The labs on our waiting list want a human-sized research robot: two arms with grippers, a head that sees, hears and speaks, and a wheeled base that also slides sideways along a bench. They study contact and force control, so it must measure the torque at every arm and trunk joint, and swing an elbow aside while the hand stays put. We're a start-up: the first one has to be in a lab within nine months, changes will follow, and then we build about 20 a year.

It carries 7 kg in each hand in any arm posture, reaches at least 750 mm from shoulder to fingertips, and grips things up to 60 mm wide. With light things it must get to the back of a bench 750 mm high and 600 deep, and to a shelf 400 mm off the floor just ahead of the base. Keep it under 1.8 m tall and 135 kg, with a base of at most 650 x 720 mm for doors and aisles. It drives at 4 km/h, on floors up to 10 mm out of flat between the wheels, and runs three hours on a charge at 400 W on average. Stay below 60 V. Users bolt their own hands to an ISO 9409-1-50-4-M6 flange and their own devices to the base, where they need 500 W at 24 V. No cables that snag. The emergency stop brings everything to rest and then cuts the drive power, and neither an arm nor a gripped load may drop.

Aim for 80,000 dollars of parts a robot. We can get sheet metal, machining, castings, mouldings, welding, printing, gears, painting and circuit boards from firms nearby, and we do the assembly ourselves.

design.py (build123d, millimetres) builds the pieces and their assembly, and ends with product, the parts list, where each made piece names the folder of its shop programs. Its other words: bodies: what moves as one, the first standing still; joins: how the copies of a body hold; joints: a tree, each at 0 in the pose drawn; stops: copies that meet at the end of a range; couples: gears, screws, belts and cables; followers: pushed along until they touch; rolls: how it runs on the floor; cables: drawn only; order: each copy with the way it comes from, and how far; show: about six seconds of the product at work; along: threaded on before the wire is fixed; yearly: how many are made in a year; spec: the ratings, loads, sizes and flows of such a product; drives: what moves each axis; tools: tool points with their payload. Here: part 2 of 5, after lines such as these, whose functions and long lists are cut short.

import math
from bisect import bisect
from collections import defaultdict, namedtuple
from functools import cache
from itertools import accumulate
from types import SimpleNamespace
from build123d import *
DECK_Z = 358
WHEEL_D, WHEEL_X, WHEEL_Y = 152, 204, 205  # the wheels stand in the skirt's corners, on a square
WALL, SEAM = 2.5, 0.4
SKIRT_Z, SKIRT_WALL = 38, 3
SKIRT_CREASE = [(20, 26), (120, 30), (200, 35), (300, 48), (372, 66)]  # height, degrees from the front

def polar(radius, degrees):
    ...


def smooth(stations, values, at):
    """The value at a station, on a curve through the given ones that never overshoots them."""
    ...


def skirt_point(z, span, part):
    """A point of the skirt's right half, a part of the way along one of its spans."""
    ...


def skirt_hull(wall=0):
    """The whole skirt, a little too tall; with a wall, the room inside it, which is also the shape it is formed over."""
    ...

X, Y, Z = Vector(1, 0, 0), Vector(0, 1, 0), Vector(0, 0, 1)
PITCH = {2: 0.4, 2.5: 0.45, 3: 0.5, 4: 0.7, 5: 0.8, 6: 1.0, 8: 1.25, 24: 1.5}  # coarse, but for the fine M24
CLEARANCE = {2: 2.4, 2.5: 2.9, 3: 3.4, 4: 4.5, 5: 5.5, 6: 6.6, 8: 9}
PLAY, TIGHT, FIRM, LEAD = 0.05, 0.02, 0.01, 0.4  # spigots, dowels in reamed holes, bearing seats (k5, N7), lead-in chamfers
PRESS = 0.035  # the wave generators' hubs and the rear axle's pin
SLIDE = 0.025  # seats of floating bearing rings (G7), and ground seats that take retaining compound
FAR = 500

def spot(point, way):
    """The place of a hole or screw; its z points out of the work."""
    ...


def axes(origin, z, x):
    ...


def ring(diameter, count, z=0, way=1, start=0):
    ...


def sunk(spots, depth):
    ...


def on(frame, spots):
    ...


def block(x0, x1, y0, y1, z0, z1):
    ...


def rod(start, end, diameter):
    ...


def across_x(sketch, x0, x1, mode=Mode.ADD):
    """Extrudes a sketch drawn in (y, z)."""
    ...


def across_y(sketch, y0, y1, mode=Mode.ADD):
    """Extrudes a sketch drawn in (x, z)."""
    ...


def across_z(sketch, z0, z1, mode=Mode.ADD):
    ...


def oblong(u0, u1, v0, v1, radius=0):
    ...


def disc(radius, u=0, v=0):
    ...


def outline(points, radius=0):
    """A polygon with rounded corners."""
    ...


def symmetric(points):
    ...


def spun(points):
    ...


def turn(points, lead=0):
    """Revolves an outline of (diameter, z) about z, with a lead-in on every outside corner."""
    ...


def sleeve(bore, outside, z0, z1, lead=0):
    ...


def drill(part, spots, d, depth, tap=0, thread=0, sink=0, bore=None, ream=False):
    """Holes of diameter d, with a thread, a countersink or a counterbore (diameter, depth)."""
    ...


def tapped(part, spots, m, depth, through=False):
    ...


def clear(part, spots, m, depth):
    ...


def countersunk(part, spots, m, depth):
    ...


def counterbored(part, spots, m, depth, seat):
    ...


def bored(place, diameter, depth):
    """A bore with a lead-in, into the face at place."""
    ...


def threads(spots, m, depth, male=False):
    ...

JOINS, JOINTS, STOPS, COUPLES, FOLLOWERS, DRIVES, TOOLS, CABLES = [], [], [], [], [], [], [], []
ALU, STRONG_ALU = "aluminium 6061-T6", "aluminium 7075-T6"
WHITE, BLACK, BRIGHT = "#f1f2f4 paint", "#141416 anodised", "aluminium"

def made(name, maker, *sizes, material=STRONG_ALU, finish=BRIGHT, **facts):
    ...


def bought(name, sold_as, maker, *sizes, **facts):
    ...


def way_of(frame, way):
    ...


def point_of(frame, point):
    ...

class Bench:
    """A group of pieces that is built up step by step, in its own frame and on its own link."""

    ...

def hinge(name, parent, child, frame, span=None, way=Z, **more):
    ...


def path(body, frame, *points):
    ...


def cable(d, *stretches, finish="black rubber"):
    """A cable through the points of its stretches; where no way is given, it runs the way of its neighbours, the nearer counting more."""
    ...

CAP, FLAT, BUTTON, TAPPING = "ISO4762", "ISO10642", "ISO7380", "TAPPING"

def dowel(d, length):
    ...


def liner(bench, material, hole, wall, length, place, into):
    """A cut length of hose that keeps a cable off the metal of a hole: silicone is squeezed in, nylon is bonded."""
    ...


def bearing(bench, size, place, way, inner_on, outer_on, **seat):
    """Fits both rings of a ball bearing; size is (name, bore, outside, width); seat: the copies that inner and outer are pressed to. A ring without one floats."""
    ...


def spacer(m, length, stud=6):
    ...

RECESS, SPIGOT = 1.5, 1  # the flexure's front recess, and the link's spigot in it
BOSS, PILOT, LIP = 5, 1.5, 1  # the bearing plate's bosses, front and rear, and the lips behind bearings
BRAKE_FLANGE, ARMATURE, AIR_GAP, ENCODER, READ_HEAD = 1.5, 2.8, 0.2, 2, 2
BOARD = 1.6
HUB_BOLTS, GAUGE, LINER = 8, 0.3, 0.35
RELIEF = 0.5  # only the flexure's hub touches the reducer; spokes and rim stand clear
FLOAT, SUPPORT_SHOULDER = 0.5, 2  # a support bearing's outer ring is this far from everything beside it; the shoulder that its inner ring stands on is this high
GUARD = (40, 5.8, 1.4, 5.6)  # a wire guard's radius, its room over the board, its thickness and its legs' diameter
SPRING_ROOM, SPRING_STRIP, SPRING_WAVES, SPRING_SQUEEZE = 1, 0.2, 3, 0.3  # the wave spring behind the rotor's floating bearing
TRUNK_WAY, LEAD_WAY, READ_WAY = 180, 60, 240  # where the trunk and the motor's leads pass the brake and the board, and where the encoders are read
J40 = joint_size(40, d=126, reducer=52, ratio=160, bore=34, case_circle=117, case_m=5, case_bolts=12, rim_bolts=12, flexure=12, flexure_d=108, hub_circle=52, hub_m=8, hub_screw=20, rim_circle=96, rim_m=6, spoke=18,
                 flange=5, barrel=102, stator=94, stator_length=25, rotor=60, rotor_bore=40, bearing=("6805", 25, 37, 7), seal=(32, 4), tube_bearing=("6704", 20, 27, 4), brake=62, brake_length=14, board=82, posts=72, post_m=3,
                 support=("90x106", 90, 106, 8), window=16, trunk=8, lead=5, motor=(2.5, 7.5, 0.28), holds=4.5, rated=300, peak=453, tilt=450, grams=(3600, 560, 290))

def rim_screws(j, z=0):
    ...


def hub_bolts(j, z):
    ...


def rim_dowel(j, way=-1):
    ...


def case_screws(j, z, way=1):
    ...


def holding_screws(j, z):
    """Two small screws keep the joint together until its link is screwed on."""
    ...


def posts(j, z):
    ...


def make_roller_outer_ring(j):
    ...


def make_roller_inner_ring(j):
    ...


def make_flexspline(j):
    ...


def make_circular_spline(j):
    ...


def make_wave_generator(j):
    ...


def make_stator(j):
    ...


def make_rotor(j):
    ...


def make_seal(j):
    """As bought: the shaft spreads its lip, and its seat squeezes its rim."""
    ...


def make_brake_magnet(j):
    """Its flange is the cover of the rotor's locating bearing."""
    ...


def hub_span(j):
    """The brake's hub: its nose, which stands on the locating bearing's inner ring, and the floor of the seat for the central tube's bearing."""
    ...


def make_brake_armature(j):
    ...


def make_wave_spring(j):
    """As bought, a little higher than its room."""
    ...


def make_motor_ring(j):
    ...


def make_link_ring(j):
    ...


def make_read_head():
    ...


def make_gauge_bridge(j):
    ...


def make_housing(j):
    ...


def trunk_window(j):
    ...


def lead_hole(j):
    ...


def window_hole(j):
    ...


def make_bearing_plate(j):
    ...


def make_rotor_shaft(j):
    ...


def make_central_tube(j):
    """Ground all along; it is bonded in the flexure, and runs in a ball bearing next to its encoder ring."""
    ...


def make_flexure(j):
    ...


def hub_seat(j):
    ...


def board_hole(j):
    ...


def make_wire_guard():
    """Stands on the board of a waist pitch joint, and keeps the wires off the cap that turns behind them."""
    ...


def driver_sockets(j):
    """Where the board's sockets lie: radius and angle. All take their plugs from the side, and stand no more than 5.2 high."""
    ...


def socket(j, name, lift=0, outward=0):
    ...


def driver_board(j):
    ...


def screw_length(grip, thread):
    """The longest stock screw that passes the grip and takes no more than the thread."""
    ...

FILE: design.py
def torque_joint(name, j, frame, case, output, parent, span, speed, way, clock=0):
    """Builds one joint on its own bench. case and output: the links that carry them; parent: which of the two is nearer the base; clock: the output's angle at zero."""
    n, rotor, turned, way = j.size, f"{name} rotor", Rot(0, 0, clock), way_of(frame.inverse(), way)
    kind = ", long cup, high torque: {} N m rated, {} average, {} repeated peak".format(*j.gear) if j.gear else ""
    reducer = f"strain wave reducer unit, size {n}, {j.ratio}:1, hollow, with crossed-roller output bearing for {j.tilt} N m of tilt{kind}"
    motor = f"frameless brushless motor {j.stator} x {j.stator_length:g}, 48 V, {j.motor[0]} N m, {j.motor[1]} N m peak, {j.motor[2]} N m per A, with thermistor"
    brake = f"permanent-magnet holding brake {j.brake} mm, {j.holds} N m, released by 24 V 5 W, hub bored for bearing {j.tube_bearing[0]} and encoder ring"
    gear, drive, hold = j.grams
    share = [round(part * gear) for part in ((0.09, 0.42, 0.2, 0.23) if j.gear else (0.12, 0.27, 0.25, 0.3))]  # wave generator, circular spline, outer and inner ring
    steel = {"material": "alloy steel 42CrMo4", "finish": "steel"}
    top = j.flexure + j.reducer / 2

    shaft_bench = Bench(f"{name} rotor group", rotor, frame)
    shaft = shaft_bench.fit(made(f"Rotor shaft {n}", make_rotor_shaft, j, **steel))
    magnets = shaft_bench.fit(bought(f"Rotor {n}", motor, make_rotor, j, grams=round(0.25 * drive), **steel), -Z, glue=shaft)
    bearing(shaft_bench, j.bearing, Pos(0, 0, j.reducer_end + SPRING_ROOM), -Z, rotor, case, inner=shaft)

    bench = Bench(f"{name} joint", case, frame)
    housing = bench.fit(made(f"Motor housing {n}", make_housing, j))
    liner(bench, "silicone", j.lead_hole, LINER, j.race + LIP, lead_hole(j), housing)
    if j.support:
        liner(bench, "silicone", j.window, LINER, math.floor((j.barrel - j.board) / 2 - 1.5), window_hole(j) * Pos(0, 0, -0.04 * j.window - 0.1), housing)
    stator = bench.fit(bought(f"Stator {n}", motor, make_stator, j, grams=round(0.75 * drive), material="copper", finish="copper"), -Z, glue=housing)
    rear = bearing(bench, j.bearing, Pos(0, 0, j.wall + LIP), Z, rotor, case, outer=housing)
    bench.take(shaft_bench, -Z)  # with the rear bearing's inner ring on a sleeve
    JOINS.append([rear.inner, shaft, "press"])
    # The rear bearing locates the rotor both ways, and so sets the brake's gap: its outer ring lies between the housing's lip and the brake's flange, its inner ring between the shaft's shoulder and the brake's hub.
    # The front one floats, and the spring preloads both.
    bench.fit(bought(f"Wave spring {n}", f"wave spring washer for a {j.seat} bearing seat, {SPRING_WAVES} waves, 40 N at {SPRING_ROOM} high", make_wave_spring, j, material="spring steel", finish="steel", flexible=True), -Z)
    plate = bench.fit(made(f"Bearing plate {n}", make_bearing_plate, j), -Z)
    bench.fit(bought(f"Shaft seal {n}", f"shaft seal G {j.shaft} x {j.seal[0]} x {j.seal[1]}", make_seal, j, material="rubber NBR", finish="black rubber"), -Z, press=plate)
    generator = bench.fit(bought(f"Wave generator {n}", reducer, make_wave_generator, j, grams=share[0], **steel), -Z, body=rotor, press=shaft)  # pressed on by its face, with the shaft's far end on an anvil
    unit = [bench.lay(bought(f"Circular spline {n}", reducer, make_circular_spline, j, grams=share[1], **steel)),
            bench.lay(bought(f"Crossed-roller outer ring {n}", reducer, make_roller_outer_ring, j, grams=share[2], threads=threads(case_screws(j, top), j.case_m, j.reducer / 2 - 1), **steel)),
            bench.lay(bought(f"Crossed-roller inner ring {n}", reducer, make_roller_inner_ring, j, grams=share[3], threads=threads(hub_bolts(j, j.flexure), j.hub_m, 0.42 * j.reducer), **steel), turned, output),
            bench.lay(bought(f"Flexspline {n}", reducer, make_flexspline, j, **steel), body=output)]
    bench.step(unit, -Z)
    bench.screws(CAP, j.hold_m, j.hold_screw, holding_screws(j, j.hold_z), 90)

    out = bench.at(frame * turned, output)
    flexure = out.fit(made(f"Torque flexure {n}", make_flexure, j, finish=BLACK), -Z)
    out.screws(CAP, j.hub_m, j.hub_screw, hub_bolts(j, hub_seat(j)))
    out.fit(bought(f"Gauge bridge {n}", "full bridge of eight 350 ohm shear gauges on polyimide foil", make_gauge_bridge, j, material="PET", finish="#c8781e plastic"), -Z, glue=flexure)
    out.fit(dowel(3, 8), -Z, rim_dowel(j)[0] * Pos(0, 0, -5), press=flexure)
    tube = out.fit(made(f"Central tube {n}", make_central_tube, j, material="stainless steel 304", finish="steel"), Z, glue=flexure)
    liner(out, "PA12", j.tube - 2, 0.3, j.encoder_z + ENCODER - 3, Pos(0, 0, j.encoder_z + ENCODER), tube)

    brake_bench = Bench(f"{name} brake group", case, frame)
    pair = [brake_bench.lay(bought(f"Brake magnet {n}", brake, make_brake_magnet, j, grams=round(0.65 * hold), material="steel C45", finish="blackened steel")),
            brake_bench.lay(bought(f"Brake armature {n}", brake, make_brake_armature, j, grams=round(0.35 * hold), **steel), body=rotor)]
    brake_bench.step(pair, Z)
    steady = bearing(brake_bench, j.tube_bearing, Pos(0, 0, hub_span(j)[1]), Z, output, rotor, outer=pair[1])  # pressed in by its outer ring, with the hub's nose on an anvil
    bench.take(brake_bench, Z)  # it slides over shaft and tube without force
    JOINS.append([pair[1], shaft, "glue"])  # retaining compound, which heat lets go
    JOINS.append([steady.inner, tube, "glue"])  # it sets where the ring lies, so the bearing takes no thrust
    bench.fit_all(spacer(j.post_m, j.board_z - j.brake_z - BRAKE_FLANGE), posts(j, j.brake_z + BRAKE_FLANGE))
    rings = {"material": "stainless steel 430", "finish": "dark grey plastic"}
    bench.fit(bought(f"Motor encoder ring {n}", f"absolute encoder ring {j.tube + 19} mm, 20 bit", make_motor_ring, j, **rings), body=rotor, glue=pair[1])
    out.fit(bought(f"Link encoder ring {n}", f"absolute encoder ring {j.tube + 9} mm, 20 bit", make_link_ring, j, **rings), glue=tube)
    board_bench = Bench(f"{name} driver", case, frame * Pos(0, 0, j.board_z))
    board = board_bench.fit(driver_board(j))
    board_bench.fit(bought("Encoder read head", "read head for two absolute encoder rings, 3.3 V, SPI", make_read_head, grams=2, material="FR4", finish="black plastic"), -Z, Rot(0, 0, READ_WAY) * Pos(board_hole(j) + 0.5, 0, 0), solder=board)
    bench.take(board_bench, Z)
    if j is J40:
        bench.fit(made("Wire guard", make_wire_guard, material="PA12", finish="white plastic"), place=Pos(0, 0, j.board_z + BOARD))
        bench.screws(FLAT, j.post_m, 14, posts(j, j.board_z + BOARD + GUARD[1] + GUARD[2]))
    else:
        bench.screws(CAP, j.post_m, 6, posts(j, j.board_z + BOARD))

    hinge(name, parent, output if parent == case else case, frame, span, way)
    hinge(rotor, case, rotor, frame, None, way)
    COUPLES.append({"follows": rotor, "drive": name, "ratio": -j.ratio if parent == case else j.ratio, "between": [generator, unit[3]], "unit": True})
    if span:
        DRIVES.append({"joint": name, "by": [stator, magnets], "rated": j.rated, "peak": j.peak, "speed": speed, "brake": True})

    lead = lambda radius, z, angle=LEAD_WAY: (*polar(radius, angle), z)
    rim = j.board / 2 - 3.5
    cable(j.lead, path(case, frame, lead(rim - 1, j.wall - 1.5), lead(rim - 1, j.brake_z + BRAKE_FLANGE), lead(j.board / 2 - j.lead / 2 - 0.8, j.board_z - 2), lead(j.board / 2 - j.lead / 2 - 1, j.board_z + 3), socket(j, "motor", outward=2)), finish="#d9731a plastic")
    cable(1.2, path(case, frame, lead(j.brake / 2, j.brake_z + 3, LEAD_WAY + 20), lead(rim + 1.5, j.board_z - 5, LEAD_WAY + 8), lead(rim + 1.5, j.board_z + 1, LEAD_WAY + 5), lead(rim + 1, j.board_z + 4.5, LEAD_WAY + 18), socket(j, "brake", 0.5, -3)), finish="red plastic")
    edge = j.tube / 2 - 2
    cable(1, path(output, frame, (0, -j.hub / 2, 0.7), (0, -edge - 6, 0.7), (0, -edge - 3, 0.7), (0, -edge - 0.9, 1.6), (0, -edge, 3.7), (0, -edge, 7), (0, -edge, 14)), path(case, frame, (0, -edge, j.board_z - 16), (0, -edge, j.board_z - 6), (0, -min(edge, board_hole(j) - 1.5), j.board_z + 3), (3, -2, j.board_z + 4.5), socket(j, "gauge", outward=-3)), finish="grey plastic")
    return SimpleNamespace(bench=bench, j=j, frame=frame, face=frame * turned, case=case, output=output, flexure=flexure, housing=housing, stator=stator, rotor=magnets)


def mount(bench, joint, web):
    """Puts a joint's housing into the web of its link, and screws it on."""
    j, work = joint.j, bench.at(joint.frame, joint.case)
    work.take(joint.bench, -Z, 160)
    work.screws(CAP, j.case_m, screw_length(j.mount + web - j.flexure - j.reducer / 2, j.reducer / 2 - 1.5), case_screws(j, j.mount + web), 110)


def hang(bench, joint, thickness, kind=FLAT, travel=0):
    """Screws the next link to a joint's flexure."""
    j = joint.j
    bench.at(joint.face, joint.output).screws(kind, j.rim_m, screw_length(thickness, j.flexure - RELIEF), rim_screws(j, -thickness), travel)


def spigot(frame, j):
    """On a link's face: the ring that centres it in a flexure."""
    outside = (j.recess - PLAY) / 2
    add(frame * spun([(outside - 2, 0), (outside, 0), (outside, SPIGOT - LEAD), (outside - LEAD, SPIGOT), (outside - 2, SPIGOT)]))


def output_holes(part, frame, j, thickness, holes=countersunk):
    holes(part, on(frame, rim_screws(j, -thickness)), j.rim_m, thickness)
    drill(part, on(frame, rim_dowel(j, 1)), 3.05, 3.5 if thickness > 5 else thickness)


def web_holes(part, frame, j, web):
    clear(part, on(frame, case_screws(j, j.mount + web)), j.case_m, web)


def support_faces(inner, j):
    """Inner and outer face of a fork's support cheek."""
    return inner, inner + j.support[3] + 2 * FLOAT + LIP


def support_seat(place, j):
    """The bearing's outer ring floats in it, so that the output bearing alone locates the fork; the lip only keeps the ring in."""
    depth = j.support[3] + 2 * FLOAT
    bored(place, j.support[2] + SLIDE, depth)
    add(along(place, 0, -depth - LIP, j.support[2] - 4), mode=Mode.SUBTRACT)


def support(bench, joint):
    """Presses the fork's support bearing on a joint's housing."""
    return bearing(bench.at(joint.frame), joint.j.support, Pos(0, 0, joint.j.support_z), Z, joint.case, joint.output, inner=joint.housing)


def over_board(joint):
    """The trunk from a joint's "in" socket to the notch at the board's rim."""
    j = joint.j
    return path(joint.case, joint.frame, socket(j, "in", outward=3), (1.2 - j.board / 2 + j.trunk / 2, 0, j.board_z + 1.6 + j.trunk / 3), (0.5 - j.board / 2 + j.trunk / 2, 0, j.board_z - 2))


def by_window(joint):
    """The trunk from the "in" socket, out of the shroud's window and forward along the housing."""
    j, z = joint.j, trunk_window(joint.j)
    out = j.barrel / 2 + j.trunk / 2 + 2
    return over_board(joint) + path(joint.case, joint.frame, (0.5 - j.board / 2 + j.trunk / 2, 0, z + 3), (-j.board / 2 - 1, 0, z), (-j.barrel / 2, 0, z), (-out, 0, z - 5))


def from_rear(joint):
    """The trunk from the "in" socket away to the rear."""
    return path(joint.case, joint.frame, socket(joint.j, "in", outward=3), socket(joint.j, "in", 6, 6))


def by_tube(joint):
    """The trunk from the "out" socket, through the central tube to the output face."""
    j = joint.j
    over = [(*polar(board_hole(j) + far, driver_sockets(j)["out"][1]), socket(j, "out")[2]) for far in (3, 0)]
    return (path(joint.case, joint.frame, socket(j, "out", outward=-3), *over, (0, 0, j.board_z - 1), (0, 0, j.board_z - 8), (0, 0, j.board_z - 20))
            + path(joint.output, joint.frame, (0, 0, 20), (0, 0, 6)))


# ---------------------------------------------------------------- how covers are made and held
# A stud is the place on the frame where a cover's boss stands; its screw sits at the floor of a well.
COVER_M, COVER_SCREW, COVER_THREAD, WELL_FLOOR, STUD_D, WELL_D = 3, 8, 6, 2.5, 9.5, 6.4
TIE, TIE_PILOT = 2.9, 2.3  # tapping screws that tie one half to the other
CREASE = 1.1


def along(place, start, end, diameter):
    return rod(point_of(place, (0, 0, start)), point_of(place, (0, 0, end)), diameter)


def within(x=(-FAR, FAR), y=(-FAR, FAR), z=(-FAR, FAR)):
    return block(*x, *y, *z)


def halved(side, at=0):
    """The y of a front half (side -1) or a rear half."""
    return (-FAR, at - SEAM / 2) if side < 0 else (at + SEAM / 2, FAR)


def hollow(outer, room, keep, studs=(), bosses=(), cuts=()):
    """The part of a skin that lies in keep, hollowed to its wall, with a boss and a well at each stud."""
    bosses = [*bosses, *(along(s, 0, 150, STUD_D) for s in studs)]
    wells = [s * spun([(0, -1), (CLEARANCE[COVER_M] / 2, -1), (CLEARANCE[COVER_M] / 2, WELL_FLOOR), (WELL_D / 2, WELL_FLOOR), (WELL_D / 2, 150), (0, 150)]) for s in studs]
    add(outer & keep)
    add(room.cut(*bosses) if bosses else room, mode=Mode.SUBTRACT)
    if wells or cuts:
        add([*wells, *cuts], mode=Mode.SUBTRACT)


def tie_well(place):
    return place * spun([(0, -1), (1.6, -1), (1.6, WELL_FLOOR), (3, WELL_FLOOR), (3, 150), (0, 150)])


def crease(outer, start, end, bow=0):
    """A shallow V in a front, from one (x, z) to another, bowed aside; it runs out at both ends."""
    start, end, sections = Vector(start[0], -FAR, start[1]), Vector(end[0], -FAR, end[1]), []
    way = (end - start).normalized()
    for k in range(7):
        point, normal = outer.find_intersection_points(Axis(start + (end - start) * (k / 6) + way.cross(Y) * (bow * k * (6 - k) / 9), Y))[0]
        normal *= math.copysign(1, -normal.Y)
        root, aside = point - normal * (CREASE * (0.35 if k in (0, 6) else 1)), way.cross(normal).normalized()
        sections.append(Wire.make_polygon([root, root + normal * 2.5 + aside * 3.5, root + normal * 2.5 - aside * 3.5]))
    return Solid.make_loft(sections)


def cover(bench, name, maker, *sizes, way, studs=(), place=Pos(), travel=130):
    copy = bench.fit(made(name, maker, *sizes, material="PA12", finish=WHITE), way, place, travel=travel)
    if studs:
        bench.screws(BUTTON, COVER_M, COVER_SCREW, on(place, sunk(studs, -WELL_FLOOR)), 80)
    return copy


def stud_holes(part, studs, wall=0):
    tapped(part, studs, COVER_M, wall or COVER_THREAD + PITCH[COVER_M], through=bool(wall))


def cap_profile(radius, inner, outer, edge):
    """Half of a cheek cap's section in (x, y), from its rim at x = inner to its face."""
    with BuildSketch() as profile:
        add(oblong(inner, outer, 0, radius))
        fillet(profile.vertices().group_by(Axis.X)[-1].sort_by(Axis.Y)[-1], edge)
    return profile.sketch


def cap_body(radius, inner, outer, edge, wall=0, straight=0):
    """A round cap about x; with straight, its upper half runs on so far along z."""
    half = cap_profile(radius - wall, inner - wall, outer - wall, edge - wall).face()
    if not straight:
        return Solid.revolve(half, 360, Axis.X)
    return Solid.revolve(half, 180, Axis((0, 0, 0), -X)).fuse(*(Solid.extrude(f, Z * (straight - wall)) for f in (half, half.mirror(Plane.XZ)))).clean()


# ---------------------------------------------------------------- base; all that the skirt hides
FLOOR_Z, FLOOR, DECK = 26, 8, 10
FLOOR_TOP, DECK_UNDER, AXLE_Z = FLOOR_Z + FLOOR, DECK_Z - DECK, WHEEL_D / 2
FRAME_X, FRAME, FRAME_LEG = 166, 12, 124  # the side frames' middle, their thickness, and how far their rear legs reach along y
FRAME_IN, FRAME_OUT = FRAME_X - FRAME / 2, FRAME_X + FRAME / 2
BEAM_Y, BEAM_H, DECK_ROW, DECK_COLUMN, DECK_GRID = 125, 50, 82, 197, 121
TRAY_Z, TRAY, TRAY_HALF = 200, 4, 255
TRAY_TOP = TRAY_Z + TRAY
BATTERY, STRAP, STRAP_X, STRAP_FOAM = (300, 170, 150), (25, 2), 90, (3, 2)  # foam: as bought, and squeezed
GEARBOX, GEARBOX_CIRCLE, GEARBOX_PILOT, GEARMOTOR_LENGTH, AXLE, AXLE_LENGTH = 60, 70, 50, 158, 14, 55
GEARBOX_STEP, AXLE_SLOT = 3, 20  # drawn off its pilot, a front gearmotor slides out through the frame's slot
WHEEL_WIDTH, ROLLERS = 50, 10
ROCKER_Y, ROCKER, ROCKER_H, ROCKER_GAP, PIVOT, PIVOT_BLOCK = 146, 25, 50, 5, 16, 12
PLUNGER_X, PLUNGER, PLUNGER_ROD, PLUNGER_STROKE = 138, (24, 55), 12, 10  # a gas spring plunger over each end of the rocker: its thread and length
PLUNGER_BLOCK, PLUNGER_BLOCK_Z, PLUNGER_NUT = 2 * (FRAME_IN - PLUNGER_X), (130, 155), (36, 12)
FAN, FAN_HOLES, FANS = 60, 50, [(x, -135) for x in (-40, 40)]
PEDESTAL_BOLTS = [(x, y) for x in (-40, -4, 32) for y in (-66, 66)]
PEDESTAL_SCREW_Y, TRUNK_X, TRUNK_HOLE = 94, -70, 18
PANEL_D, PANEL_FLAT, PANEL_THREAD, PANEL_BODY = 22, 10.2, 12, 35  # one-piece devices for panels of 1 to 6; a flat on the thread keeps them from turning
PANEL_POCKET, PANEL_SHEET = (-72, 72, 148, 232, 12), 4  # a pocket from below leaves so much of the deck
SWITCH_AT, SWITCH, SWITCH_HOLES, SWITCH_PLATE, SWITCH_SHAFT = (0, 180), (54, 50), 36, (48, 4), 6  # the isolator's body is so wide and deep
# name: sold as, head, height, finish, place in the deck
PANEL = {
    "Charge socket": ("charging socket 57.6 V 20 A with pilot contact and cap", 28, 12, "black plastic", (52, 176)),
    "User outlet": ("outlet 24 V 25 A with cap", 28, 12, "black plastic", (-52, 176)),
    "Reset button": ("push button, one closing contact, 24 V", 28, 12, "#2456a8 plastic", (46, 212)),
    "Release button": ("guarded push button, two closing contacts, 24 V 5 A", 28, 12, "#d8b020 plastic", (-46, 212)),
}
STAY, SKIRT_PAD = (18, 4), 2
SKIRT_SCREW_AT = {"front": (333, 40, 0.2), "rear": (333, 150, 0), "low": (56, 0, 0)}  # height, degrees from the front, swell of the face there
# name: sold as, length, width, height, grams, finish, places on the tray (x, y, angle)
UNITS = {
    "Control computer": ("fanless industrial computer 24 V 45 W, real-time Ethernet master with two CAN FD channels", 150, 105, 60, 1500, "aluminium", (-68, -150, 0)),
    "Graphics computer": ("industrial computer with graphics card and fan, 24 V 200 W", 180, 170, 80, 3000, "dark grey paint", (-54, 0, 0)),
    "Outlet converter": ("DC converter 48 V to 24 V, 600 W, with input fuse", 160, 97, 38, 900, "aluminium", (-64, 145, 0)),
    "Logic converter": ("DC converter 48 V to 24 V, 300 W, with input fuse", 110, 60, 30, 400, "aluminium", (90, -178, 0)),
    "Shunt regulator": ("shunt regulator 59 V with 100 W braking resistor", 100, 45, 30, 300, "brass", (-80, 226, 0)),
    "Contactor": ("contactor 48 V 100 A, coil 24 V with suppressor, with mirror contact", 42, 42, 55, 250, "black plastic", (80, 55, 90), (130, 55, 90)),
    "Main fuse": ("fuse holder with 60 A 58 V fuse", 60, 24, 22, 50, "black plastic", (108, 130, 0)),
    "Return bar": ("covered busbar 100 A with six studs", 70, 20, 25, 90, "black plastic", (109, 103, 0)),
    "Charge guard": ("ideal-diode module 60 V with 20 A fuse", 60, 24, 22, 60, "black plastic", (108, 158, 0)),
    "Precharge unit": ("precharge relay with 3.3 ohm 50 W resistor, a contact that closes at 90 % of its input, and a time-out of 0.5 s", 60, 26, 30, 120, "brass", (108, 187, 0)),
    "Safety relay": ("programmable two-channel safety relay 24 V with two CAN FD ports, monitored reset, contactor feedback, instant and 1.5 s delayed contacts", 100, 45, 70, 300, "#d8b020 plastic", (92, 228, 0)),
}
POWER_BOARD, POWER_BOARD_AT, BOARD_SPACER = (100, 156), (105, -62), 10
TRAY_HOLES = {"front wheels": (37, -115), "rear wheels": (44, 112)}
BATTERY_PLUG, BATTERY_PLUG_AT = (48, 36, 16), (40, 120)  # its length, width and height, and where it stands on the battery's end (y, z)
SIDES = (1, -1)


def side_frame_screws(side):
    """Into a side frame's edges: from the floor, the tray and the deck."""
    x = side * FRAME_X
    return {"floor": [spot((x, k * y, FLOOR_TOP), -Z) for k in SIDES for y in (97, 114)], "tray": [spot((x, y, TRAY_Z), Z) for y in (-185, 185)], "deck": [spot((x, y, DECK_UNDER), Z) for y in (-BEAM_Y, 0, BEAM_Y)]}


def beam_end_screws(x, y):
    return [spot((x, y, DECK_UNDER - drop), X * x) for drop in (27, 42)]


def beam_top_screws(y):
    return [spot((0, y, DECK_UNDER), Z)]


def gearbox_screws(x, y):
    return on(axes((x, y, AXLE_Z), X * x, Y), ring(GEARBOX_CIRCLE, 4, start=45))


def rocker_end_screws(x):
    return [spot((x, ROCKER_Y, AXLE_Z + dz), X * x) for dz in (-17, 0, 17)]


def plunger_frame(side):
    return Pos(side * PLUNGER_X, ROCKER_Y, 0) * Rot(0, 0, 90 - 90 * side)


def plunger_screws(x):
    """About the plunger's axis, with +x toward the side frame."""
    return [spot((x, y, sum(PLUNGER_BLOCK_Z) / 2), X) for y in (-15, 15)]


def pivot_blocks():
    return [ROCKER_Y + side * (ROCKER / 2 + 1.1 + PIVOT_BLOCK / 2) for side in (-1, 1)]


def block_screws(y):
    return [spot((x, y, FLOOR_TOP), -Z) for x in (-14, 14)]


def strap_screws(x):
    return [spot((x, side * (BATTERY[1] / 2 + 18), FLOOR_TOP), Z) for side in SIDES]


def battery_stops():
    return [spot((side * (BATTERY[0] / 2 + 6), 0, FLOOR_TOP), Z) for side in SIDES]


def fan_screws(x, y):
    return [spot((x + d, y + d, FLOOR_TOP), Z) for d in (-FAN_HOLES / 2, FAN_HOLES / 2)]


def unit_screws(length, width, z=0):
    rows = (0,) if width < 70 else (15 - width / 2, width / 2 - 15)
    return [spot((side * (length / 2 + 6), row, z), Z) for side in SIDES for row in rows]


def unit_place(x, y, angle):
    return Pos(x, y, TRAY_TOP) * Rot(0, 0, angle)


def board_posts(size, x=0, y=0, z=0):
    return [spot((x + i * (size[0] / 2 - 5), y + k * (size[1] / 2 - 5), z), Z) for i in SIDES for k in SIDES]


def skirt_screw(kind):
    """A screw's place on the skirt's outside, its x level."""
    z, angle, swell = SKIRT_SCREW_AT[kind]
    span, part = (0, angle / (smooth(*zip(*SKIRT_CREASE), z) - 3.5)) if angle < 90 else (4, (angle - 101) / 79)
    level = skirt_point(z, span, part + 0.01) - skirt_point(z, span, part - 0.01)
    return axes(skirt_point(z, span, part), level.cross(skirt_point(z + 1, span, part) - skirt_point(z - 1, span, part)), level) * Pos(0, 0, swell)


def skirt_screws(kind):
    first = skirt_screw(kind)
    (x, y, z), (u, v, w) = first.position, way_of(first, Z)
    return [first, Rot(0, 0, 180) * first if kind == "low" else axes((-x, y, z), (-u, v, w), Z.cross(Vector(-u, v, 0)))]


def stay_line(kind):
    """A skirt stay's middle line in (outward, z) from its screw: the foot on deck or floor, then the leg that lies against the skirt's pad."""
    place = skirt_screw(kind)
    lean = math.degrees(math.asin(way_of(place, Z)[2]))
    depth = SKIRT_WALL + SKIRT_PAD + STAY[1] / 2
    middle, up = Vector(*polar(-depth, lean)), Vector(*polar(1, lean + 90))
    level = (FLOOR_TOP + STAY[1] / 2 if kind == "low" else DECK_UNDER - STAY[1] / 2) - place.position.Z
    corner = middle + up * ((level - middle.Y) / up.Y)
    return [corner - X * (62 if kind == "low" else 40), corner, middle + up * (9 if kind == "low" else -9)]


def stay_frame(place):
    """Origin at the screw, x outward, z up."""
    u, v, _ = way_of(place, Z)
    return axes(place.position, Z, (u, v, 0))


def stay_foot_screws(kind):
    """On the face that the foot lies on, pointing to the screws' heads."""
    start, way = stay_line(kind)[0], 1 if kind == "low" else -1
    return [spot((start.X + d, 0, start.Y - way * STAY[1] / 2), Z * way) for d in (7, 19)]


def stay_screws(*kinds):
    return [s for kind in kinds for place in skirt_screws(kind) for s in on(stay_frame(place), stay_foot_screws(kind))]


def folded(line, width, thickness):
    """A strip along a middle line in (x, z), bent to an inside radius of its thickness."""
    middle = Wire.make_polygon([(p.X, 0, p.Y) for p in line], close=False)
    middle = middle.fillet_2d(1.5 * thickness, [v for v in middle.vertices() if any((Vector(v.X, v.Z) - p).length < 1e-6 for p in line[1:-1])])
    sweep(Plane(middle @ 0, x_dir=Y, z_dir=middle % 0) * oblong(-width / 2, width / 2, -thickness / 2, thickness / 2), middle)


def make_skirt_stay(kind):
    place = skirt_screw(kind)
    with BuildPart() as stay:
        folded(stay_line(kind), *STAY)
        clear(stay, sunk(stay_foot_screws(kind), -STAY[1]), 4, STAY[1])
        tapped(stay, sunk([stay_frame(place).inverse() * place], SKIRT_WALL + SKIRT_PAD - 0.1), 4, STAY[1] + 0.2, through=True)
    return stay.part


def strap_line():
    side, top, foot = BATTERY[1] / 2 + 3, FLOOR_TOP + BATTERY[2] + STRAP_FOAM[1] + STRAP[1] / 2, FLOOR_TOP + STRAP[1] / 2
    return [Vector(*p) for p in symmetric([(-side - 25, foot), (-side, foot), (-side, top)])]


def make_battery_strap():
    with BuildPart() as strap:
        folded(strap_line(), *STRAP)
        clear(strap, on(Rot(0, 0, 90), sunk(strap_screws(0), -STRAP[1])), 5, STRAP[1])
    return strap.part


def make_strap_foam():
    top = FLOOR_TOP + BATTERY[2] + STRAP_FOAM[1]
    with BuildPart() as foam:
        add(block(-70, 70, -10, 10, top - STRAP_FOAM[0], top))
    return foam.part


def make_floor_plate():
    with BuildPart() as plate:
        across_z(oblong(1 - FRAME_OUT, FRAME_OUT - 1, -282, 282, 30) + oblong(-FRAME_OUT - 5, FRAME_OUT + 5, -FRAME_LEG - 3, FRAME_LEG + 3, 4), FLOOR_Z, FLOOR_TOP)  # narrower beside the wheels
        for x, y in FANS:
            across_z(disc(FAN / 2 - 2, x, y), FLOOR_Z, FLOOR_TOP, Mode.SUBTRACT)
        for x in (-85, 85):
            for y in (-WHEEL_Y - 12, WHEEL_Y + 12):
                across_z(oblong(x - 55, x + 55, y - 35, y + 35, 15), FLOOR_Z, FLOOR_TOP, Mode.SUBTRACT)
        countersunk(plate, sunk([s for side in SIDES for s in side_frame_screws(side)["floor"]] + [s for y in pivot_blocks() for s in block_screws(y)], -FLOOR), 6, FLOOR)
        tapped(plate, strap_screws(STRAP_X) + strap_screws(-STRAP_X) + battery_stops(), 5, FLOOR, through=True)
        tapped(plate, [s for fan in FANS for s in fan_screws(*fan)] + stay_screws("low"), 4, FLOOR, through=True)
    return plate.part


def make_side_frame(side):
    x0, x1 = side * FRAME_X - FRAME / 2, side * FRAME_X + FRAME / 2
    top, screws, arch, nose = BEAM_Y + 10, side_frame_screws(side), BATTERY[1] / 2 + 2, -WHEEL_Y - 45
    with BuildPart() as frame:
        across_x(outline([(nose, FLOOR_TOP), (FRAME_LEG, FLOOR_TOP), (FRAME_LEG, 128), (222, 128), (222, TRAY_Z), (146, TRAY_Z), (top, DECK_UNDER), (-top, DECK_UNDER), (-146, TRAY_Z), (-222, TRAY_Z), (nose, 128)], 3), x0, x1)
        for window in (oblong(-100, 100, 225, 315, 25), oblong(-arch, arch, 0, TRAY_Z - 5, 8), oblong(-FAR, -WHEEL_Y, AXLE_Z - AXLE_SLOT / 2, AXLE_Z + AXLE_SLOT / 2)):  # the battery slides out through the arch
            across_x(window, x0, x1, Mode.SUBTRACT)
        bored(spot((side * FRAME_IN, -WHEEL_Y, AXLE_Z), -X * side), GEARBOX_PILOT + PLAY, FRAME)
        clear(frame, [s * Rot(180, 0, 0) for s in gearbox_screws(side * FRAME_IN, -WHEEL_Y)], 5, FRAME)
        clear(frame, [s * Rot(180, 0, 0) for y in (-BEAM_Y, BEAM_Y) for s in beam_end_screws(side * FRAME_IN, y)], 6, FRAME)
        countersunk(frame, on(plunger_frame(side), plunger_screws(FRAME_OUT - PLUNGER_X)), 6, FRAME)
        tapped(frame, screws["floor"], 6, 16)
        tapped(frame, screws["tray"] + screws["deck"], 5, 13)
    return frame.part

def make_cross_beam():
    with BuildPart() as beam:
        add(block(-FRAME_IN, FRAME_IN, -FRAME / 2, FRAME / 2, DECK_UNDER - BEAM_H, DECK_UNDER))
        tapped(beam, beam_end_screws(FRAME_IN, 0) + beam_end_screws(-FRAME_IN, 0), 6, 15)
        tapped(beam, beam_top_screws(0), 5, 13)
    return beam.part


def make_rocker_beam():
    with BuildPart() as beam:
        add(block(-FRAME_IN, FRAME_IN, ROCKER_Y - ROCKER / 2, ROCKER_Y + ROCKER / 2, AXLE_Z - ROCKER_H / 2, AXLE_Z + ROCKER_H / 2))
        drill(beam, [spot((0, ROCKER_Y + ROCKER / 2, AXLE_Z), Y)], PIVOT + 2, ROCKER, ream=True)
        tapped(beam, rocker_end_screws(FRAME_IN) + rocker_end_screws(-FRAME_IN), 6, 16)
    return beam.part


def make_rocker_end():
    """About the middle of its thickness and of its gearbox's seat."""
    half, front = AXLE_Z - FLOOR_TOP - ROCKER_GAP, ROCKER_Y - WHEEL_Y
    with BuildPart() as end:
        across_x(oblong(front - ROCKER / 2 - 2, 38, -half, half, 6), -FRAME / 2, FRAME / 2)
        bored(spot((-FRAME / 2, 0, 0), -X), GEARBOX_PILOT + PLAY, FRAME)
        clear(end, on(axes((-FRAME / 2, 0, 0), -X, Y), ring(GEARBOX_CIRCLE, 4, start=45)), 5, FRAME)
        countersunk(end, on(Pos(-FRAME_X, -WHEEL_Y, -AXLE_Z), rocker_end_screws(FRAME_OUT)), 6, FRAME)
    return end.part


def make_pivot_block():
    with BuildPart() as block_:
        across_y(oblong(-22, 22, FLOOR_TOP, AXLE_Z + 20, 3), -PIVOT_BLOCK / 2, PIVOT_BLOCK / 2)
        drill(block_, [spot((0, PIVOT_BLOCK / 2, AXLE_Z), Y)], PIVOT - PRESS, PIVOT_BLOCK, ream=True)
        tapped(block_, block_screws(0), 6, 16)
    return block_.part


def make_pivot_bush():
    with BuildPart() as bush:
        turn([(PIVOT + 0.08, -1), (PIVOT + 8, -1), (PIVOT + 8, 0), (PIVOT + 2 + PLAY, 0), (PIVOT + 2 + PLAY, 11), (PIVOT + 0.08, 11)])
    return bush.part


def make_plunger_block():
    half, (low, high) = PLUNGER_BLOCK / 2, PLUNGER_BLOCK_Z
    with BuildPart() as block_:
        across_z(oblong(-half, half, -half, half), low, high)
        tapped(block_, [Pos(0, 0, high)], PLUNGER[0], high - low, through=True)
        tapped(block_, plunger_screws(half), 6, 14.5)
    return block_.part


def make_plunger():
    """From its lower face; the gas presses the rod's collar on the guide."""
    (d, length), room = PLUNGER, 21 + PLUNGER_STROKE
    with BuildPart() as plunger:
        turn([(PLUNGER_ROD + PLAY, 0), (d, 0), (d, length), (0, length), (0, room), (18, room), (18, 15), (PLUNGER_ROD + PLAY, 15)], LEAD)
        with BuildSketch(Plane.XY.offset(length)):
            RegularPolygon(6, 6, major_radius=False)
        extrude(amount=-8, mode=Mode.SUBTRACT)
    return plunger.part


def make_plunger_rod():
    with BuildPart() as rod_:
        turn([(0, -PLUNGER_STROKE), (6, -PLUNGER_STROKE), (PLUNGER_ROD, 1 - PLUNGER_STROKE), (PLUNGER_ROD, 15), (18 - PLAY, 15), (18 - PLAY, 21), (0, 21)])
    return rod_.part


def make_plunger_nut():
    flats, height = PLUNGER_NUT
    with BuildPart() as nut:
        turn([(PLUNGER[0], 0), (flats - 0.2, 0), (flats + 6, 2.4), (flats + 6, height - 2.4), (flats - 0.2, height), (PLUNGER[0], height)])
        with BuildSketch():
            RegularPolygon(flats / 2, 6, major_radius=False)
        extrude(amount=height, mode=Mode.INTERSECT)
    return nut.part


def rocker_spring(robot, name, side, beam):
    """On a level floor each plunger is screwed down until its rod touches the beam, and locked. The rocker then stands still under less than 83 N m, and gives way to an uneven floor."""
    unit, place = Bench(f"{name} in its block", "base", plunger_frame(side)), Pos(0, 0, AXLE_Z + ROCKER_H / 2 + PLUNGER_STROKE)
    sold_as, steel = "gas spring plunger M24 x 1.5, 600 N preload, 10 stroke", {"material": "alloy steel 42CrMo4"}
    unit.fit(made("Plunger block", make_plunger_block, material=ALU, threads=threads([Pos(0, 0, PLUNGER_BLOCK_Z[1])], PLUNGER[0], PLUNGER_BLOCK_Z[1] - PLUNGER_BLOCK_Z[0])))
    case = unit.lay(bought("Gas plunger", sold_as, make_plunger, finish="blackened steel", threads=threads([Pos(0, 0, PLUNGER[1])], *PLUNGER, male=True), **steel), place)
    stem = unit.lay(bought("Gas plunger rod", sold_as, make_plunger_rod, finish="steel", **steel), place, name)
    unit.step([case, stem], Z, 80)
    unit.fit(bought("Lock nut M24x1.5", "ISO4035 M24x1.5", make_plunger_nut), -Z, Pos(0, 0, PLUNGER_BLOCK_Z[0] - PLUNGER_NUT[1]) * Rot(0, 0, 30), travel=50)
    robot.take(unit, Z, 280)
    robot.at(unit.frame).screws(FLAT, 6, 25, plunger_screws(FRAME_OUT - PLUNGER_X))
    JOINTS.append({"name": name, "type": "slide", "on": "base", "moves": name, "at": point_of(unit.frame * place, (0, 0, 0)), "axis": (0, 0, 1), "range": [0, PLUNGER_STROKE]})
    STOPS.extend({"joint": name, "at": at, "between": [stem, case]} for at in (0, PLUNGER_STROKE))
    FOLLOWERS.append({"joint": name, "between": [stem, beam], "toward": -1})


def make_gearmotor():
    """Along z, from its mounting face; the shaft points to +z."""
    with BuildPart() as motor:
        across_z(oblong(-GEARBOX / 2, GEARBOX / 2, -GEARBOX / 2, GEARBOX / 2, 4), -14, 0)
        across_z(disc(GEARBOX / 2 - 1), -55, -14)
        across_z(oblong(-GEARBOX / 2, GEARBOX / 2, -GEARBOX / 2, GEARBOX / 2, 8), -GEARMOTOR_LENGTH, -55)
        across_z(disc(GEARBOX_PILOT / 2), 0, GEARBOX_STEP)
        across_z(disc(9), -30, GEARBOX_STEP, Mode.SUBTRACT)
        tapped(motor, ring(GEARBOX_CIRCLE, 4, start=45), 5, 10)
    return motor.part


def make_gearmotor_shaft():
    with BuildPart() as shaft:
        turn([(0, -29.95), (17.95, -29.95), (17.95, WHEEL_X - FRAME_IN - 15), (AXLE - TIGHT, WHEEL_X - FRAME_IN - 15), (AXLE - TIGHT, AXLE_LENGTH), (0, AXLE_LENGTH)], LEAD)
        add(block(0, AXLE / 2 + 2, -2.48, 2.48, AXLE_LENGTH - 24, AXLE_LENGTH - 2))  # a loose key 5 x 5, DIN 6885, drawn on the shaft
        tapped(shaft, [Pos(0, 0, AXLE_LENGTH)], 5, 14)
    return shaft.part


def make_mecanum_wheel(hand):
    """About its middle, with the axle along z and a roller at the bottom (x)."""
    belly, tip, half = 13, 8.6, 33
    with BuildPart() as wheel:
        turn([(AXLE, -15), (36, -15), (36, -WHEEL_WIDTH / 2), (132, -WHEEL_WIDTH / 2), (132, 3 - WHEEL_WIDTH / 2), (60, 3 - WHEEL_WIDTH / 2), (60, WHEEL_WIDTH / 2 - 3), (132, WHEEL_WIDTH / 2 - 3), (132, WHEEL_WIDTH / 2), (36, WHEEL_WIDTH / 2), (36, 12), (AXLE, 12)])
        with BuildSketch(Plane.XZ) as side:
            with BuildLine():
                arc = ThreePointArc((tip, -half + 3), (belly, 0), (tip, half - 3))
                Polyline(arc @ 1, (3, half - 3), (3, half), (0, half), (0, -half), (3, -half), (3, 3 - half), arc @ 0)
            make_face()
        roller = Solid.revolve(side.sketch.face(), 360, Axis.Z)
        add([Rot(0, 0, 360 * k / ROLLERS) * Pos(WHEEL_D / 2 - belly, 0, 0) * Rot(45 * hand, 0, 0) * roller for k in range(ROLLERS)])
        add(block(0, AXLE / 2 + 2.3, -2.5, 2.5, -15, 12), mode=Mode.SUBTRACT)
    return wheel.part


def make_wheel_washer():
    with BuildPart() as washer:
        sleeve(5.3, 22, 0, 3)
    return washer.part


def make_battery():
    with BuildPart() as battery:
        Box(*BATTERY, align=(Align.CENTER, Align.CENTER, Align.MIN))
        fillet(battery.edges().filter_by(Axis.Z), 8)
        add(battery_plug(BATTERY[0] / 2 - 20, BATTERY[0] / 2), mode=Mode.SUBTRACT)
    return battery.part


def battery_plug(x0, x1):
    (_, width, height), (y, z) = BATTERY_PLUG, BATTERY_PLUG_AT
    return block(x0, x1, y - width / 2, y + width / 2, z - height / 2, z + height / 2)


def make_battery_plug():
    inner = BATTERY[0] / 2 - 20
    with BuildPart() as plug:
        add(battery_plug(inner, inner + BATTERY_PLUG[0]))
        chamfer(plug.edges(), 1)
    return plug.part


def make_fan():
    with BuildPart() as fan:
        across_z(oblong(-FAN / 2, FAN / 2, -FAN / 2, FAN / 2, 4), 0, 15)
        across_z(disc(FAN / 2 - 2), 0, 15, Mode.SUBTRACT)
        across_z(disc(12), 0, 14)
        add([Rot(0, 0, 90 * k) * block(10, FAN / 2 - 1, -1.5, 1.5, 0, 2) for k in range(4)])
        add([Rot(0, 0, 360 * k / 7) * Pos(0, 0, 8.5) * Rot(35, 0, 0) * block(10, FAN / 2 - 4, -6, 6, -0.5, 0.5) for k in range(7)])
        clear(fan, ring(FAN_HOLES * math.sqrt(2), 4, 15, start=45), 4, 15)
    return fan.part


def make_unit(length, width, height):
    """A boxed unit with fins on top and a foot at each end."""
    with BuildPart() as unit:
        across_z(oblong(-length / 2, length / 2, -width / 2, width / 2, 4), 0, height)
        across_z(oblong(-length / 2 - 12, length / 2 + 12, -width / 2 + 4, width / 2 - 4, 3), 0, 2)
        if width > 44:
            with Locations((0, 0, height)), GridLocations(0, 12, 1, int(width // 12) - 1):
                Box(length, 6, 12, mode=Mode.SUBTRACT)
        clear(unit, unit_screws(length, width, 2), 4, 2)
    return unit.part


def make_tray():
    waist = FRAME_IN - 2
    with BuildPart() as tray:
        across_z(outline(symmetric([(FRAME_OUT + 3, -212), (FRAME_OUT + 3, -160), (waist, -160), (waist, 160), (FRAME_OUT + 3, 160), (FRAME_OUT + 3, TRAY_HALF)]), 5), TRAY_Z, TRAY_TOP)
        for x, y in TRAY_HOLES.values():
            across_z(disc(12, x, y), TRAY_Z, TRAY_TOP, Mode.SUBTRACT)
        across_z(oblong(-130, 22, -60, 60, 20), TRAY_Z, TRAY_TOP, Mode.SUBTRACT)
        clear(tray, sunk([s for side in SIDES for s in side_frame_screws(side)["tray"]], -TRAY), 5, TRAY)
        tapped(tray, [s for _, length, width, _, _, _, *places in UNITS.values() for place in places for s in on(unit_place(*place), unit_screws(length, width))], 4, TRAY, through=True)
        tapped(tray, board_posts(POWER_BOARD, *POWER_BOARD_AT, TRAY_TOP), 3, TRAY, through=True)
    return tray.part


def make_grommet():
    with BuildPart() as grommet:
        turn([(17, -2), (25, -2), (26.5, 0), (24, 0), (24, TRAY), (29, TRAY), (29, TRAY + 2), (17, TRAY + 2)], 0.6)
    return grommet.part


def make_square_board(size, pegs=()):
    with BuildPart() as board:
        across_z(oblong(-size[0] / 2, size[0] / 2, -size[1] / 2, size[1] / 2, 3), 0, BOARD)
        drill(board, board_posts(size, z=BOARD), 3.2, BOARD)
        for x, y in pegs:
            drill(board, [Pos(x, y, BOARD)], 3, BOARD)
    return board.part


def deck_outline():
    """The skirt's top edge, less its wall and a gap."""
    right = [skirt_point(DECK_Z, span, k / count) for span, count in enumerate((8, 1, 5, 6, 12)) for k in range(count)] + [skirt_point(DECK_Z, 4, 1)]
    right = [Vector(p.X, p.Y) * (1 - (SKIRT_WALL + 2.5) / math.hypot(p.X, p.Y)) for p in right]
    points = right + [Vector(-p.X, p.Y) for p in right[-2:0:-1]]
    return Face(Wire([Edge.make_spline(points, periodic=True)]))


def panel_spots():
    return [Pos(*place, DECK_Z) for *_, place in PANEL.values()]


def panel_hole(u, v):
    return disc(PANEL_D / 2 + 0.25, u, v) & oblong(-FAR, u + PANEL_FLAT + 0.2, -FAR, FAR)


def switch_screws(z):
    return ring(SWITCH_HOLES * math.sqrt(2), 4, z, start=45)


def deck_screws():
    return [s for side in SIDES for s in side_frame_screws(side)["deck"] + beam_top_screws(side * BEAM_Y)]


def make_deck():
    with BuildPart() as deck:
        across_z(deck_outline(), DECK_UNDER, DECK_Z)
        for hole in (*(panel_hole(*place) for *_, place in PANEL.values()), disc(SWITCH_SHAFT, *SWITCH_AT), disc(TRUNK_HOLE / 2, TRUNK_X)):
            across_z(hole, DECK_UNDER, DECK_Z, Mode.SUBTRACT)
        across_z(oblong(*PANEL_POCKET), DECK_UNDER, DECK_Z - PANEL_SHEET, Mode.SUBTRACT)
        above = lambda points: [spot((x, y, DECK_Z), Z) for x, y in points]
        counterbored(deck, sunk(deck_screws(), -DECK), 5, DECK, 5.2)
        clear(deck, on(Pos(*SWITCH_AT), switch_screws(DECK_Z)), 4, PANEL_SHEET)
        tapped(deck, above(PEDESTAL_BOLTS), 8, DECK, through=True)
        tapped(deck, above((side * DECK_COLUMN, y) for side in SIDES for y in (-DECK_ROW, 0, DECK_ROW)), 8, DECK, through=True)  # the user's heavier devices are bolted on here
        user_grid = [(side * DECK_GRID, y) for side in SIDES for y in (-DECK_ROW, 0, DECK_ROW)] + [(x, -2 * DECK_ROW) for x in (-76, 0, 76)]
        tapped(deck, above(user_grid), 4, DECK, through=True)
        tapped(deck, above([(0, side * PEDESTAL_SCREW_Y) for side in SIDES]), COVER_M, DECK, through=True)
        tapped(deck, stay_screws("front", "rear"), 4, 7.1)
    return deck.part


def make_main_switch():
    """z = 0 is the deck's face."""
    (width, depth), shaft = SWITCH, SWITCH_SHAFT / 2
    with BuildPart() as switch:
        across_z(oblong(-width / 2, width / 2, -width / 2, width / 2, 4), -PANEL_SHEET - depth, -PANEL_SHEET)
        across_z(oblong(-shaft, shaft, -shaft, shaft), -PANEL_SHEET, 12)
        tapped(switch, switch_screws(-PANEL_SHEET), 4, 10)
    return switch.part


def make_switch_handle():
    (width, plate), shaft = SWITCH_PLATE, (SWITCH_SHAFT + 0.1) / 2
    with BuildPart() as handle:
        across_z(oblong(-width / 2, width / 2, -width / 2, width / 2, 4), 0, plate)
        across_z(disc(16), plate, plate + 6)
        across_z(oblong(-5, 5, -21, 16, 4), plate + 6, plate + 20)
        across_z(oblong(-shaft, shaft, -shaft, shaft), 0, 13, Mode.SUBTRACT)
        countersunk(handle, switch_screws(plate), 4, plate)
    return handle.part


def make_panel_part(head, height):
    """A switch or socket for a 22 hole; z = 0 is the panel's face."""
    with BuildPart() as part:
        turn([(0, height), (0.8 * head, height), (head, height - 3), (head, 0.55 * height), (24, 0.45 * height), (24, 4), (30, 4), (30, 0), (PANEL_D, 0), (PANEL_D, -PANEL_THREAD), (20, -PANEL_THREAD), (20, -PANEL_BODY), (0, -PANEL_BODY)])
        add(block(PANEL_FLAT, FAR, -FAR, FAR, -FAR, 0), mode=Mode.SUBTRACT)
    return part.part


def make_panel_nut():
    with BuildPart() as nut:
        with BuildSketch():
            RegularPolygon(13.5, 6, major_radius=False)
            Circle(PANEL_D / 2, mode=Mode.SUBTRACT)
        extrude(amount=-4)
    return nut.part


def panel_part(bench, name, sold_as, head, height, panel, place, finish):
    thread = lambda male, depth: [{"male": male, "d": PANEL_D, "pitch": 1, "from": (0, 0, 0), "to": (0, 0, -depth)}]
    bench.fit_all(bought(name, f"{sold_as}, for a 22 hole with a flat in panels of 1 to 6", make_panel_part, head, height, material="PA6", finish=finish, threads=thread(True, PANEL_THREAD)), [place])
    bench.fit(bought("Panel nut", "panel nut M22 x 1", make_panel_nut, material="PA6", finish="black plastic", threads=thread(False, 4)), way_of(place, -Z), place * Pos(0, 0, -panel), travel=40)


def make_skirt_pad():
    with BuildPart() as pad:
        sleeve(4.5, 14, 0, SKIRT_PAD + 0.5)  # as bought; the skirt squeezes it by a fifth
    return pad.part


def make_skirt(side):
    screws = skirt_screws("front" if side < 0 else "rear") + [skirt_screws("low")[side > 0]]
    with BuildPart() as skirt:
        hollow(skirt_hull(), skirt_hull(SKIRT_WALL), within(y=halved(side), z=(SKIRT_Z, DECK_Z)))
        drill(skirt, sunk(screws, -1), 4.5, SKIRT_WALL + 2)
    return skirt.part


def wheel_drive(bench, name, side, y):
    """Screws a gearmotor to its plate; the wheel follows later."""
    frame = axes((side * FRAME_IN, y, AXLE_Z), X * side, -Z)
    work, sold_as = bench.at(frame), "servo gearmotor 48 V 200 W, planetary 20:1, with parking brake for 4 N m at the shaft, encoder and drive"
    motor = work.lay(bought("Wheel gearmotor", sold_as, make_gearmotor, grams=2700, material=ALU, finish="black paint", threads=threads(ring(GEARBOX_CIRCLE, 4, start=45), 5, 10)))
    shaft = work.lay(bought("Wheel gearmotor shaft", sold_as, make_gearmotor_shaft, material="steel C45", finish="steel", threads=threads([Pos(0, 0, AXLE_LENGTH)], 5, 14)), body=name)
    if y < 0:
        work.steps.append({"put": [motor, shaft], "path": [(-side * (GEARBOX_STEP + 0.5), 0, 0), (0, -130, 0)]})
    else:
        work.step([motor, shaft], -Z, 70)
    work.screws(CAP, 5, 20, ring(GEARBOX_CIRCLE, 4, FRAME, start=45))
    hinge(name, bench.body, name, frame, None, Z * side)
    DRIVES.append({"joint": name, "by": [motor, shaft], "rated": 12, "peak": 34, "speed": 1050, "brake": True})


def fit_wheel(bench, name, side, y):
    """The four rollers on the floor lie on a diamond, across the lines to the base's centre, so that each wheel has the longest lever to turn the base."""
    hand = side * (1 if y > 0 else -1)
    hub = bench.at(axes((side * WHEEL_X, y, AXLE_Z), X * side, -Z), name)
    wheel = hub.fit(bought(f"Mecanum wheel {'left' if hand > 0 else 'right'}", f"mecanum wheel 152 mm, ten urethane rollers, {'left' if hand > 0 else 'right'} hand, keyed 14 bore", make_mecanum_wheel, hand, grams=1500, material="TPU", finish="dark grey rubber"))
    hub.fit(bought("Wheel washer", "shaft end washer 5.3 x 22 x 3", make_wheel_washer, material="mild steel S235", finish="zinc steel"), place=Pos(0, 0, 12))
    hub.screws(CAP, 5, 16, [Pos(0, 0, 15)])
    WHEELS.append([name, wheel])


def power_socket(name, lift=0):
    x, y = POWER_SOCKETS[name]
    return POWER_BOARD_AT[0] + x, POWER_BOARD_AT[1] + y, TRAY_TOP + BOARD_SPACER + BOARD + 8 + lift


WHEELS = []
POWER_SOCKETS = {"in": (4, 68), "chest": (-38, 44), "waist": (-40, 12), "trunk": (-38, -16), "front left": (-36, -48), "front right": (-14, -66), "rear left": (-28, 68), "rear right": (38, 46),
                 "logic": (10, -68), "shunt": (40, 16), "stop": (38, -14), "computer": (38, -46), "release": (0, -14), "fans": (28, -68)}


def build_base(robot):
    steel = {"material": "mild steel S235", "finish": "zinc steel"}
    robot.fit(made("Floor plate", make_floor_plate, **steel))
    for side, name in zip(SIDES, ("Side frame left", "Side frame right")):
        robot.fit(made(name, make_side_frame, side, material=ALU))
        robot.screws(FLAT, 6, 20, sunk(side_frame_screws(side)["floor"], -FLOOR))

    rocker = Bench("rear axle", "rocker")
    beam = rocker.fit(made("Rocker beam", make_rocker_beam, material=ALU))
    ends, units = [], []
    for side in SIDES:
        rocker.fit(bought("Pivot bush", "flanged plain bearing 16 x 18 x 12, steel-backed PTFE", make_pivot_bush, material="steel DC01", finish="zinc steel"), Y * side, spot((0, ROCKER_Y + side * ROCKER / 2, AXLE_Z), -Y * side), press=beam)
    for side, name in zip(SIDES, ("rear left wheel", "rear right wheel")):
        unit = Bench(f"{name} drive", rocker.body)
        ends.append(unit.fit(made("Rocker end", make_rocker_end, material=ALU), place=Pos(side * FRAME_X, WHEEL_Y, AXLE_Z) * Rot(0, 90 - 90 * side, 0)))
        wheel_drive(unit, name, side, WHEEL_Y)
        units.append(unit)
    fixed = rocker.at(Pos(), "base")
    pin = fixed.fit(dowel(PIVOT, 50), Y, spot((0, ROCKER_Y - 25, AXLE_Z), Y))
    for y, way in zip(pivot_blocks(), (-Y, Y)):
        fixed.fit(made("Pivot block", make_pivot_block), way, Pos(0, y, 0), press=pin)
    for side, unit in zip(SIDES, units):
        rocker.take(unit, X * side)
        rocker.screws(FLAT, 6, 25, rocker_end_screws(side * FRAME_OUT))
    for side, name in zip(SIDES, ("front left wheel", "front right wheel")):
        wheel_drive(robot, name, side, -WHEEL_Y)
    robot.take(rocker, Y)
    robot.screws(FLAT, 6, 20, sunk([s for y in pivot_blocks() for s in block_screws(y)], -FLOOR))
    for side, hand in zip(SIDES, ("left", "right")):
        rocker_spring(robot, f"{hand} plunger", side, beam)
    for end, y in (("rear", WHEEL_Y), ("front", -WHEEL_Y)):
        for side, hand in zip(SIDES, ("left", "right")):
            fit_wheel(robot, f"{end} {hand} wheel", side, y)
    swing = round(math.degrees(math.asin(ROCKER_GAP / (FRAME_OUT - 1))) - 0.02, 2)
    JOINTS.insert(0, {"name": "rear axle", "type": "hinge", "on": "base", "moves": "rocker", "at": (0, ROCKER_Y, AXLE_Z), "axis": (0, 1, 0), "range": [-swing, swing], "holds_by": "load"})
    STOPS.extend({"joint": "rear axle", "at": side * swing, "between": [end, "Floor plate-1"]} for side, end in zip(SIDES, ends))

    for k, x in enumerate((-STRAP_X, STRAP_X), 1):
        strap = Bench(f"battery strap {k}", "base", Pos(x, 0, 0) * Rot(0, 0, 90))
        band = strap.fit(made("Battery strap", make_battery_strap, material="steel DC01", finish="zinc steel"))
        strap.fit(bought("Strap foam", "self-adhesive foam strip 140 x 20 x 3", make_strap_foam, material="foam", finish="black rubber"), -Z, travel=160, glue=band)
        robot.take(strap, Z, 350)
        robot.screws(CAP, 5, 10, sunk(strap_screws(x), -STRAP[1]), 200)
    for x, y in FANS:
        robot.fit(bought("Fan", "fan 60 x 15, 24 V 2 W", make_fan, grams=45, material="PBT-GF30", finish="black plastic"), place=Pos(x, y, FLOOR_TOP))
        robot.screws(CAP, 4, 20, sunk(fan_screws(x, y), -15))

    tray = Bench("electrics tray", "base")
    tray.fit(made("Tray", make_tray, **steel))
    for x, y in TRAY_HOLES.values():
        tray.fit(bought("Grommet", "push-in grommet for a 24 hole in 4 sheet", make_grommet, material="rubber EPDM", finish="black rubber"), place=Pos(x, y, TRAY_Z))
    for name, (sold_as, length, width, height, grams, finish, *places) in UNITS.items():
        for place in places:
            tray.fit(bought(name, sold_as, make_unit, length, width, height, grams=grams, material=ALU, finish=finish), place=unit_place(*place))
            tray.screws(CAP, 4, 6, on(unit_place(*place), unit_screws(length, width, 2)), 100)
    tray.fit_all(spacer(3, BOARD_SPACER), board_posts(POWER_BOARD, *POWER_BOARD_AT, TRAY_TOP))
    tray.fit(made("Power board", make_square_board, POWER_BOARD, material="FR4", finish="green"), place=Pos(*POWER_BOARD_AT, TRAY_TOP + BOARD_SPACER))
    tray.screws(CAP, 3, 6, board_posts(POWER_BOARD, *POWER_BOARD_AT, TRAY_TOP + BOARD_SPACER + BOARD))
    robot.take(tray, Z)
    robot.screws(CAP, 5, 12, sunk([s for side in SIDES for s in side_frame_screws(side)["tray"]], -TRAY))
    for y in (-BEAM_Y, BEAM_Y):
        robot.fit(made("Cross beam", make_cross_beam, material=ALU), place=Pos(0, y, 0))
        robot.screws(CAP, 6, 25, beam_end_screws(FRAME_OUT, y) + beam_end_screws(-FRAME_OUT, y))

    deck = Bench("deck", "base")
    plate = deck.fit(made("Deck", make_deck, material=ALU, finish=WHITE))
    liner(deck, "silicone", TRUNK_HOLE, 1, DECK, Pos(TRUNK_X, 0, DECK_Z), plate)
    for kind, bench, way in (("front", deck, -Z), ("rear", deck, -Z), ("low", robot, Z)):
        for place in skirt_screws(kind):
            stay = bench.fit(made(f"Skirt stay {kind}", make_skirt_stay, kind, material="steel DC01", finish="zinc steel"), way, stay_frame(place), travel=80)
            bench.screws(CAP, 4, 10, sunk(on(stay_frame(place), stay_foot_screws(kind)), -STAY[1]))
            bench.fit(bought("Skirt pad", "self-adhesive rubber washer 4.5 x 14 x 2.5", make_skirt_pad, material="rubber EPDM", finish="black rubber"), way_of(place, Z), place * Pos(0, 0, -SKIRT_WALL - SKIRT_PAD), travel=30, glue=stay)
    for (name, (sold_as, head, height, finish, _)), place in zip(PANEL.items(), panel_spots()):
        panel_part(deck, name, sold_as, head, height, PANEL_SHEET, place, finish)
    switch, plastic = deck.at(Pos(*SWITCH_AT, DECK_Z)), {"material": "PA6", "finish": "black plastic"}
    switch.fit(bought("Main switch", "rotary isolator 60 V 63 A, for four screws on a 36 square", make_main_switch, grams=190, threads=threads(switch_screws(-PANEL_SHEET), 4, 10), **plastic), -Z, travel=80)
    switch.fit(bought("Switch handle", "isolator's handle with its 48 square plate", make_switch_handle, **plastic), travel=40)
    switch.screws(FLAT, 4, 16, switch_screws(SWITCH_PLATE[1]))
    robot.take(deck, Z)
    robot.screws(CAP, 5, 16, sunk(deck_screws(), 5.2 - DECK))
    sold_as = "lithium iron phosphate battery 51.2 V 24 Ah, with protection board, thermistor, 60 A fuse and shrouded, keyed 120 A plug"
    robot.fit(bought("Battery", sold_as, make_battery, grams=11000, material="ABS", finish="#27457a plastic"), X, Pos(0, 0, FLOOR_TOP), travel=450)
    robot.fit(bought("Battery plug", sold_as, make_battery_plug, material="PC", finish="grey plastic"), X, Pos(0, 0, FLOOR_TOP), travel=60)
    for side, place in zip(SIDES, battery_stops()):
        robot.steps.append({"put": [robot.lay(spacer(5, 12), place)], "path": [(0, 0, 10), (side * 150, 0, 0)]})


def dress_base(robot):
    for side, name in zip((-1, 1), ("front", "rear")):
        half = robot.lay(made(f"Skirt {name}", make_skirt, side, material="ABS", finish=WHITE))
        robot.steps.append({"put": [half], "path": [(0, 0, 35), (0, side * 350, 0)]})  # held high, slid in and lowered onto its stays
        robot.screws(BUTTON, 4, 10, skirt_screws(name) + [skirt_screws("low")[side > 0]])


def top(name, k=0, dx=0, dy=0):
    """A terminal on a unit of the tray."""
    return UNITS[name][6 + k][0] + dx, UNITS[name][6 + k][1] + dy, TRAY_TOP + UNITS[name][3]


def over(point, height):
    return point[0], point[1], height
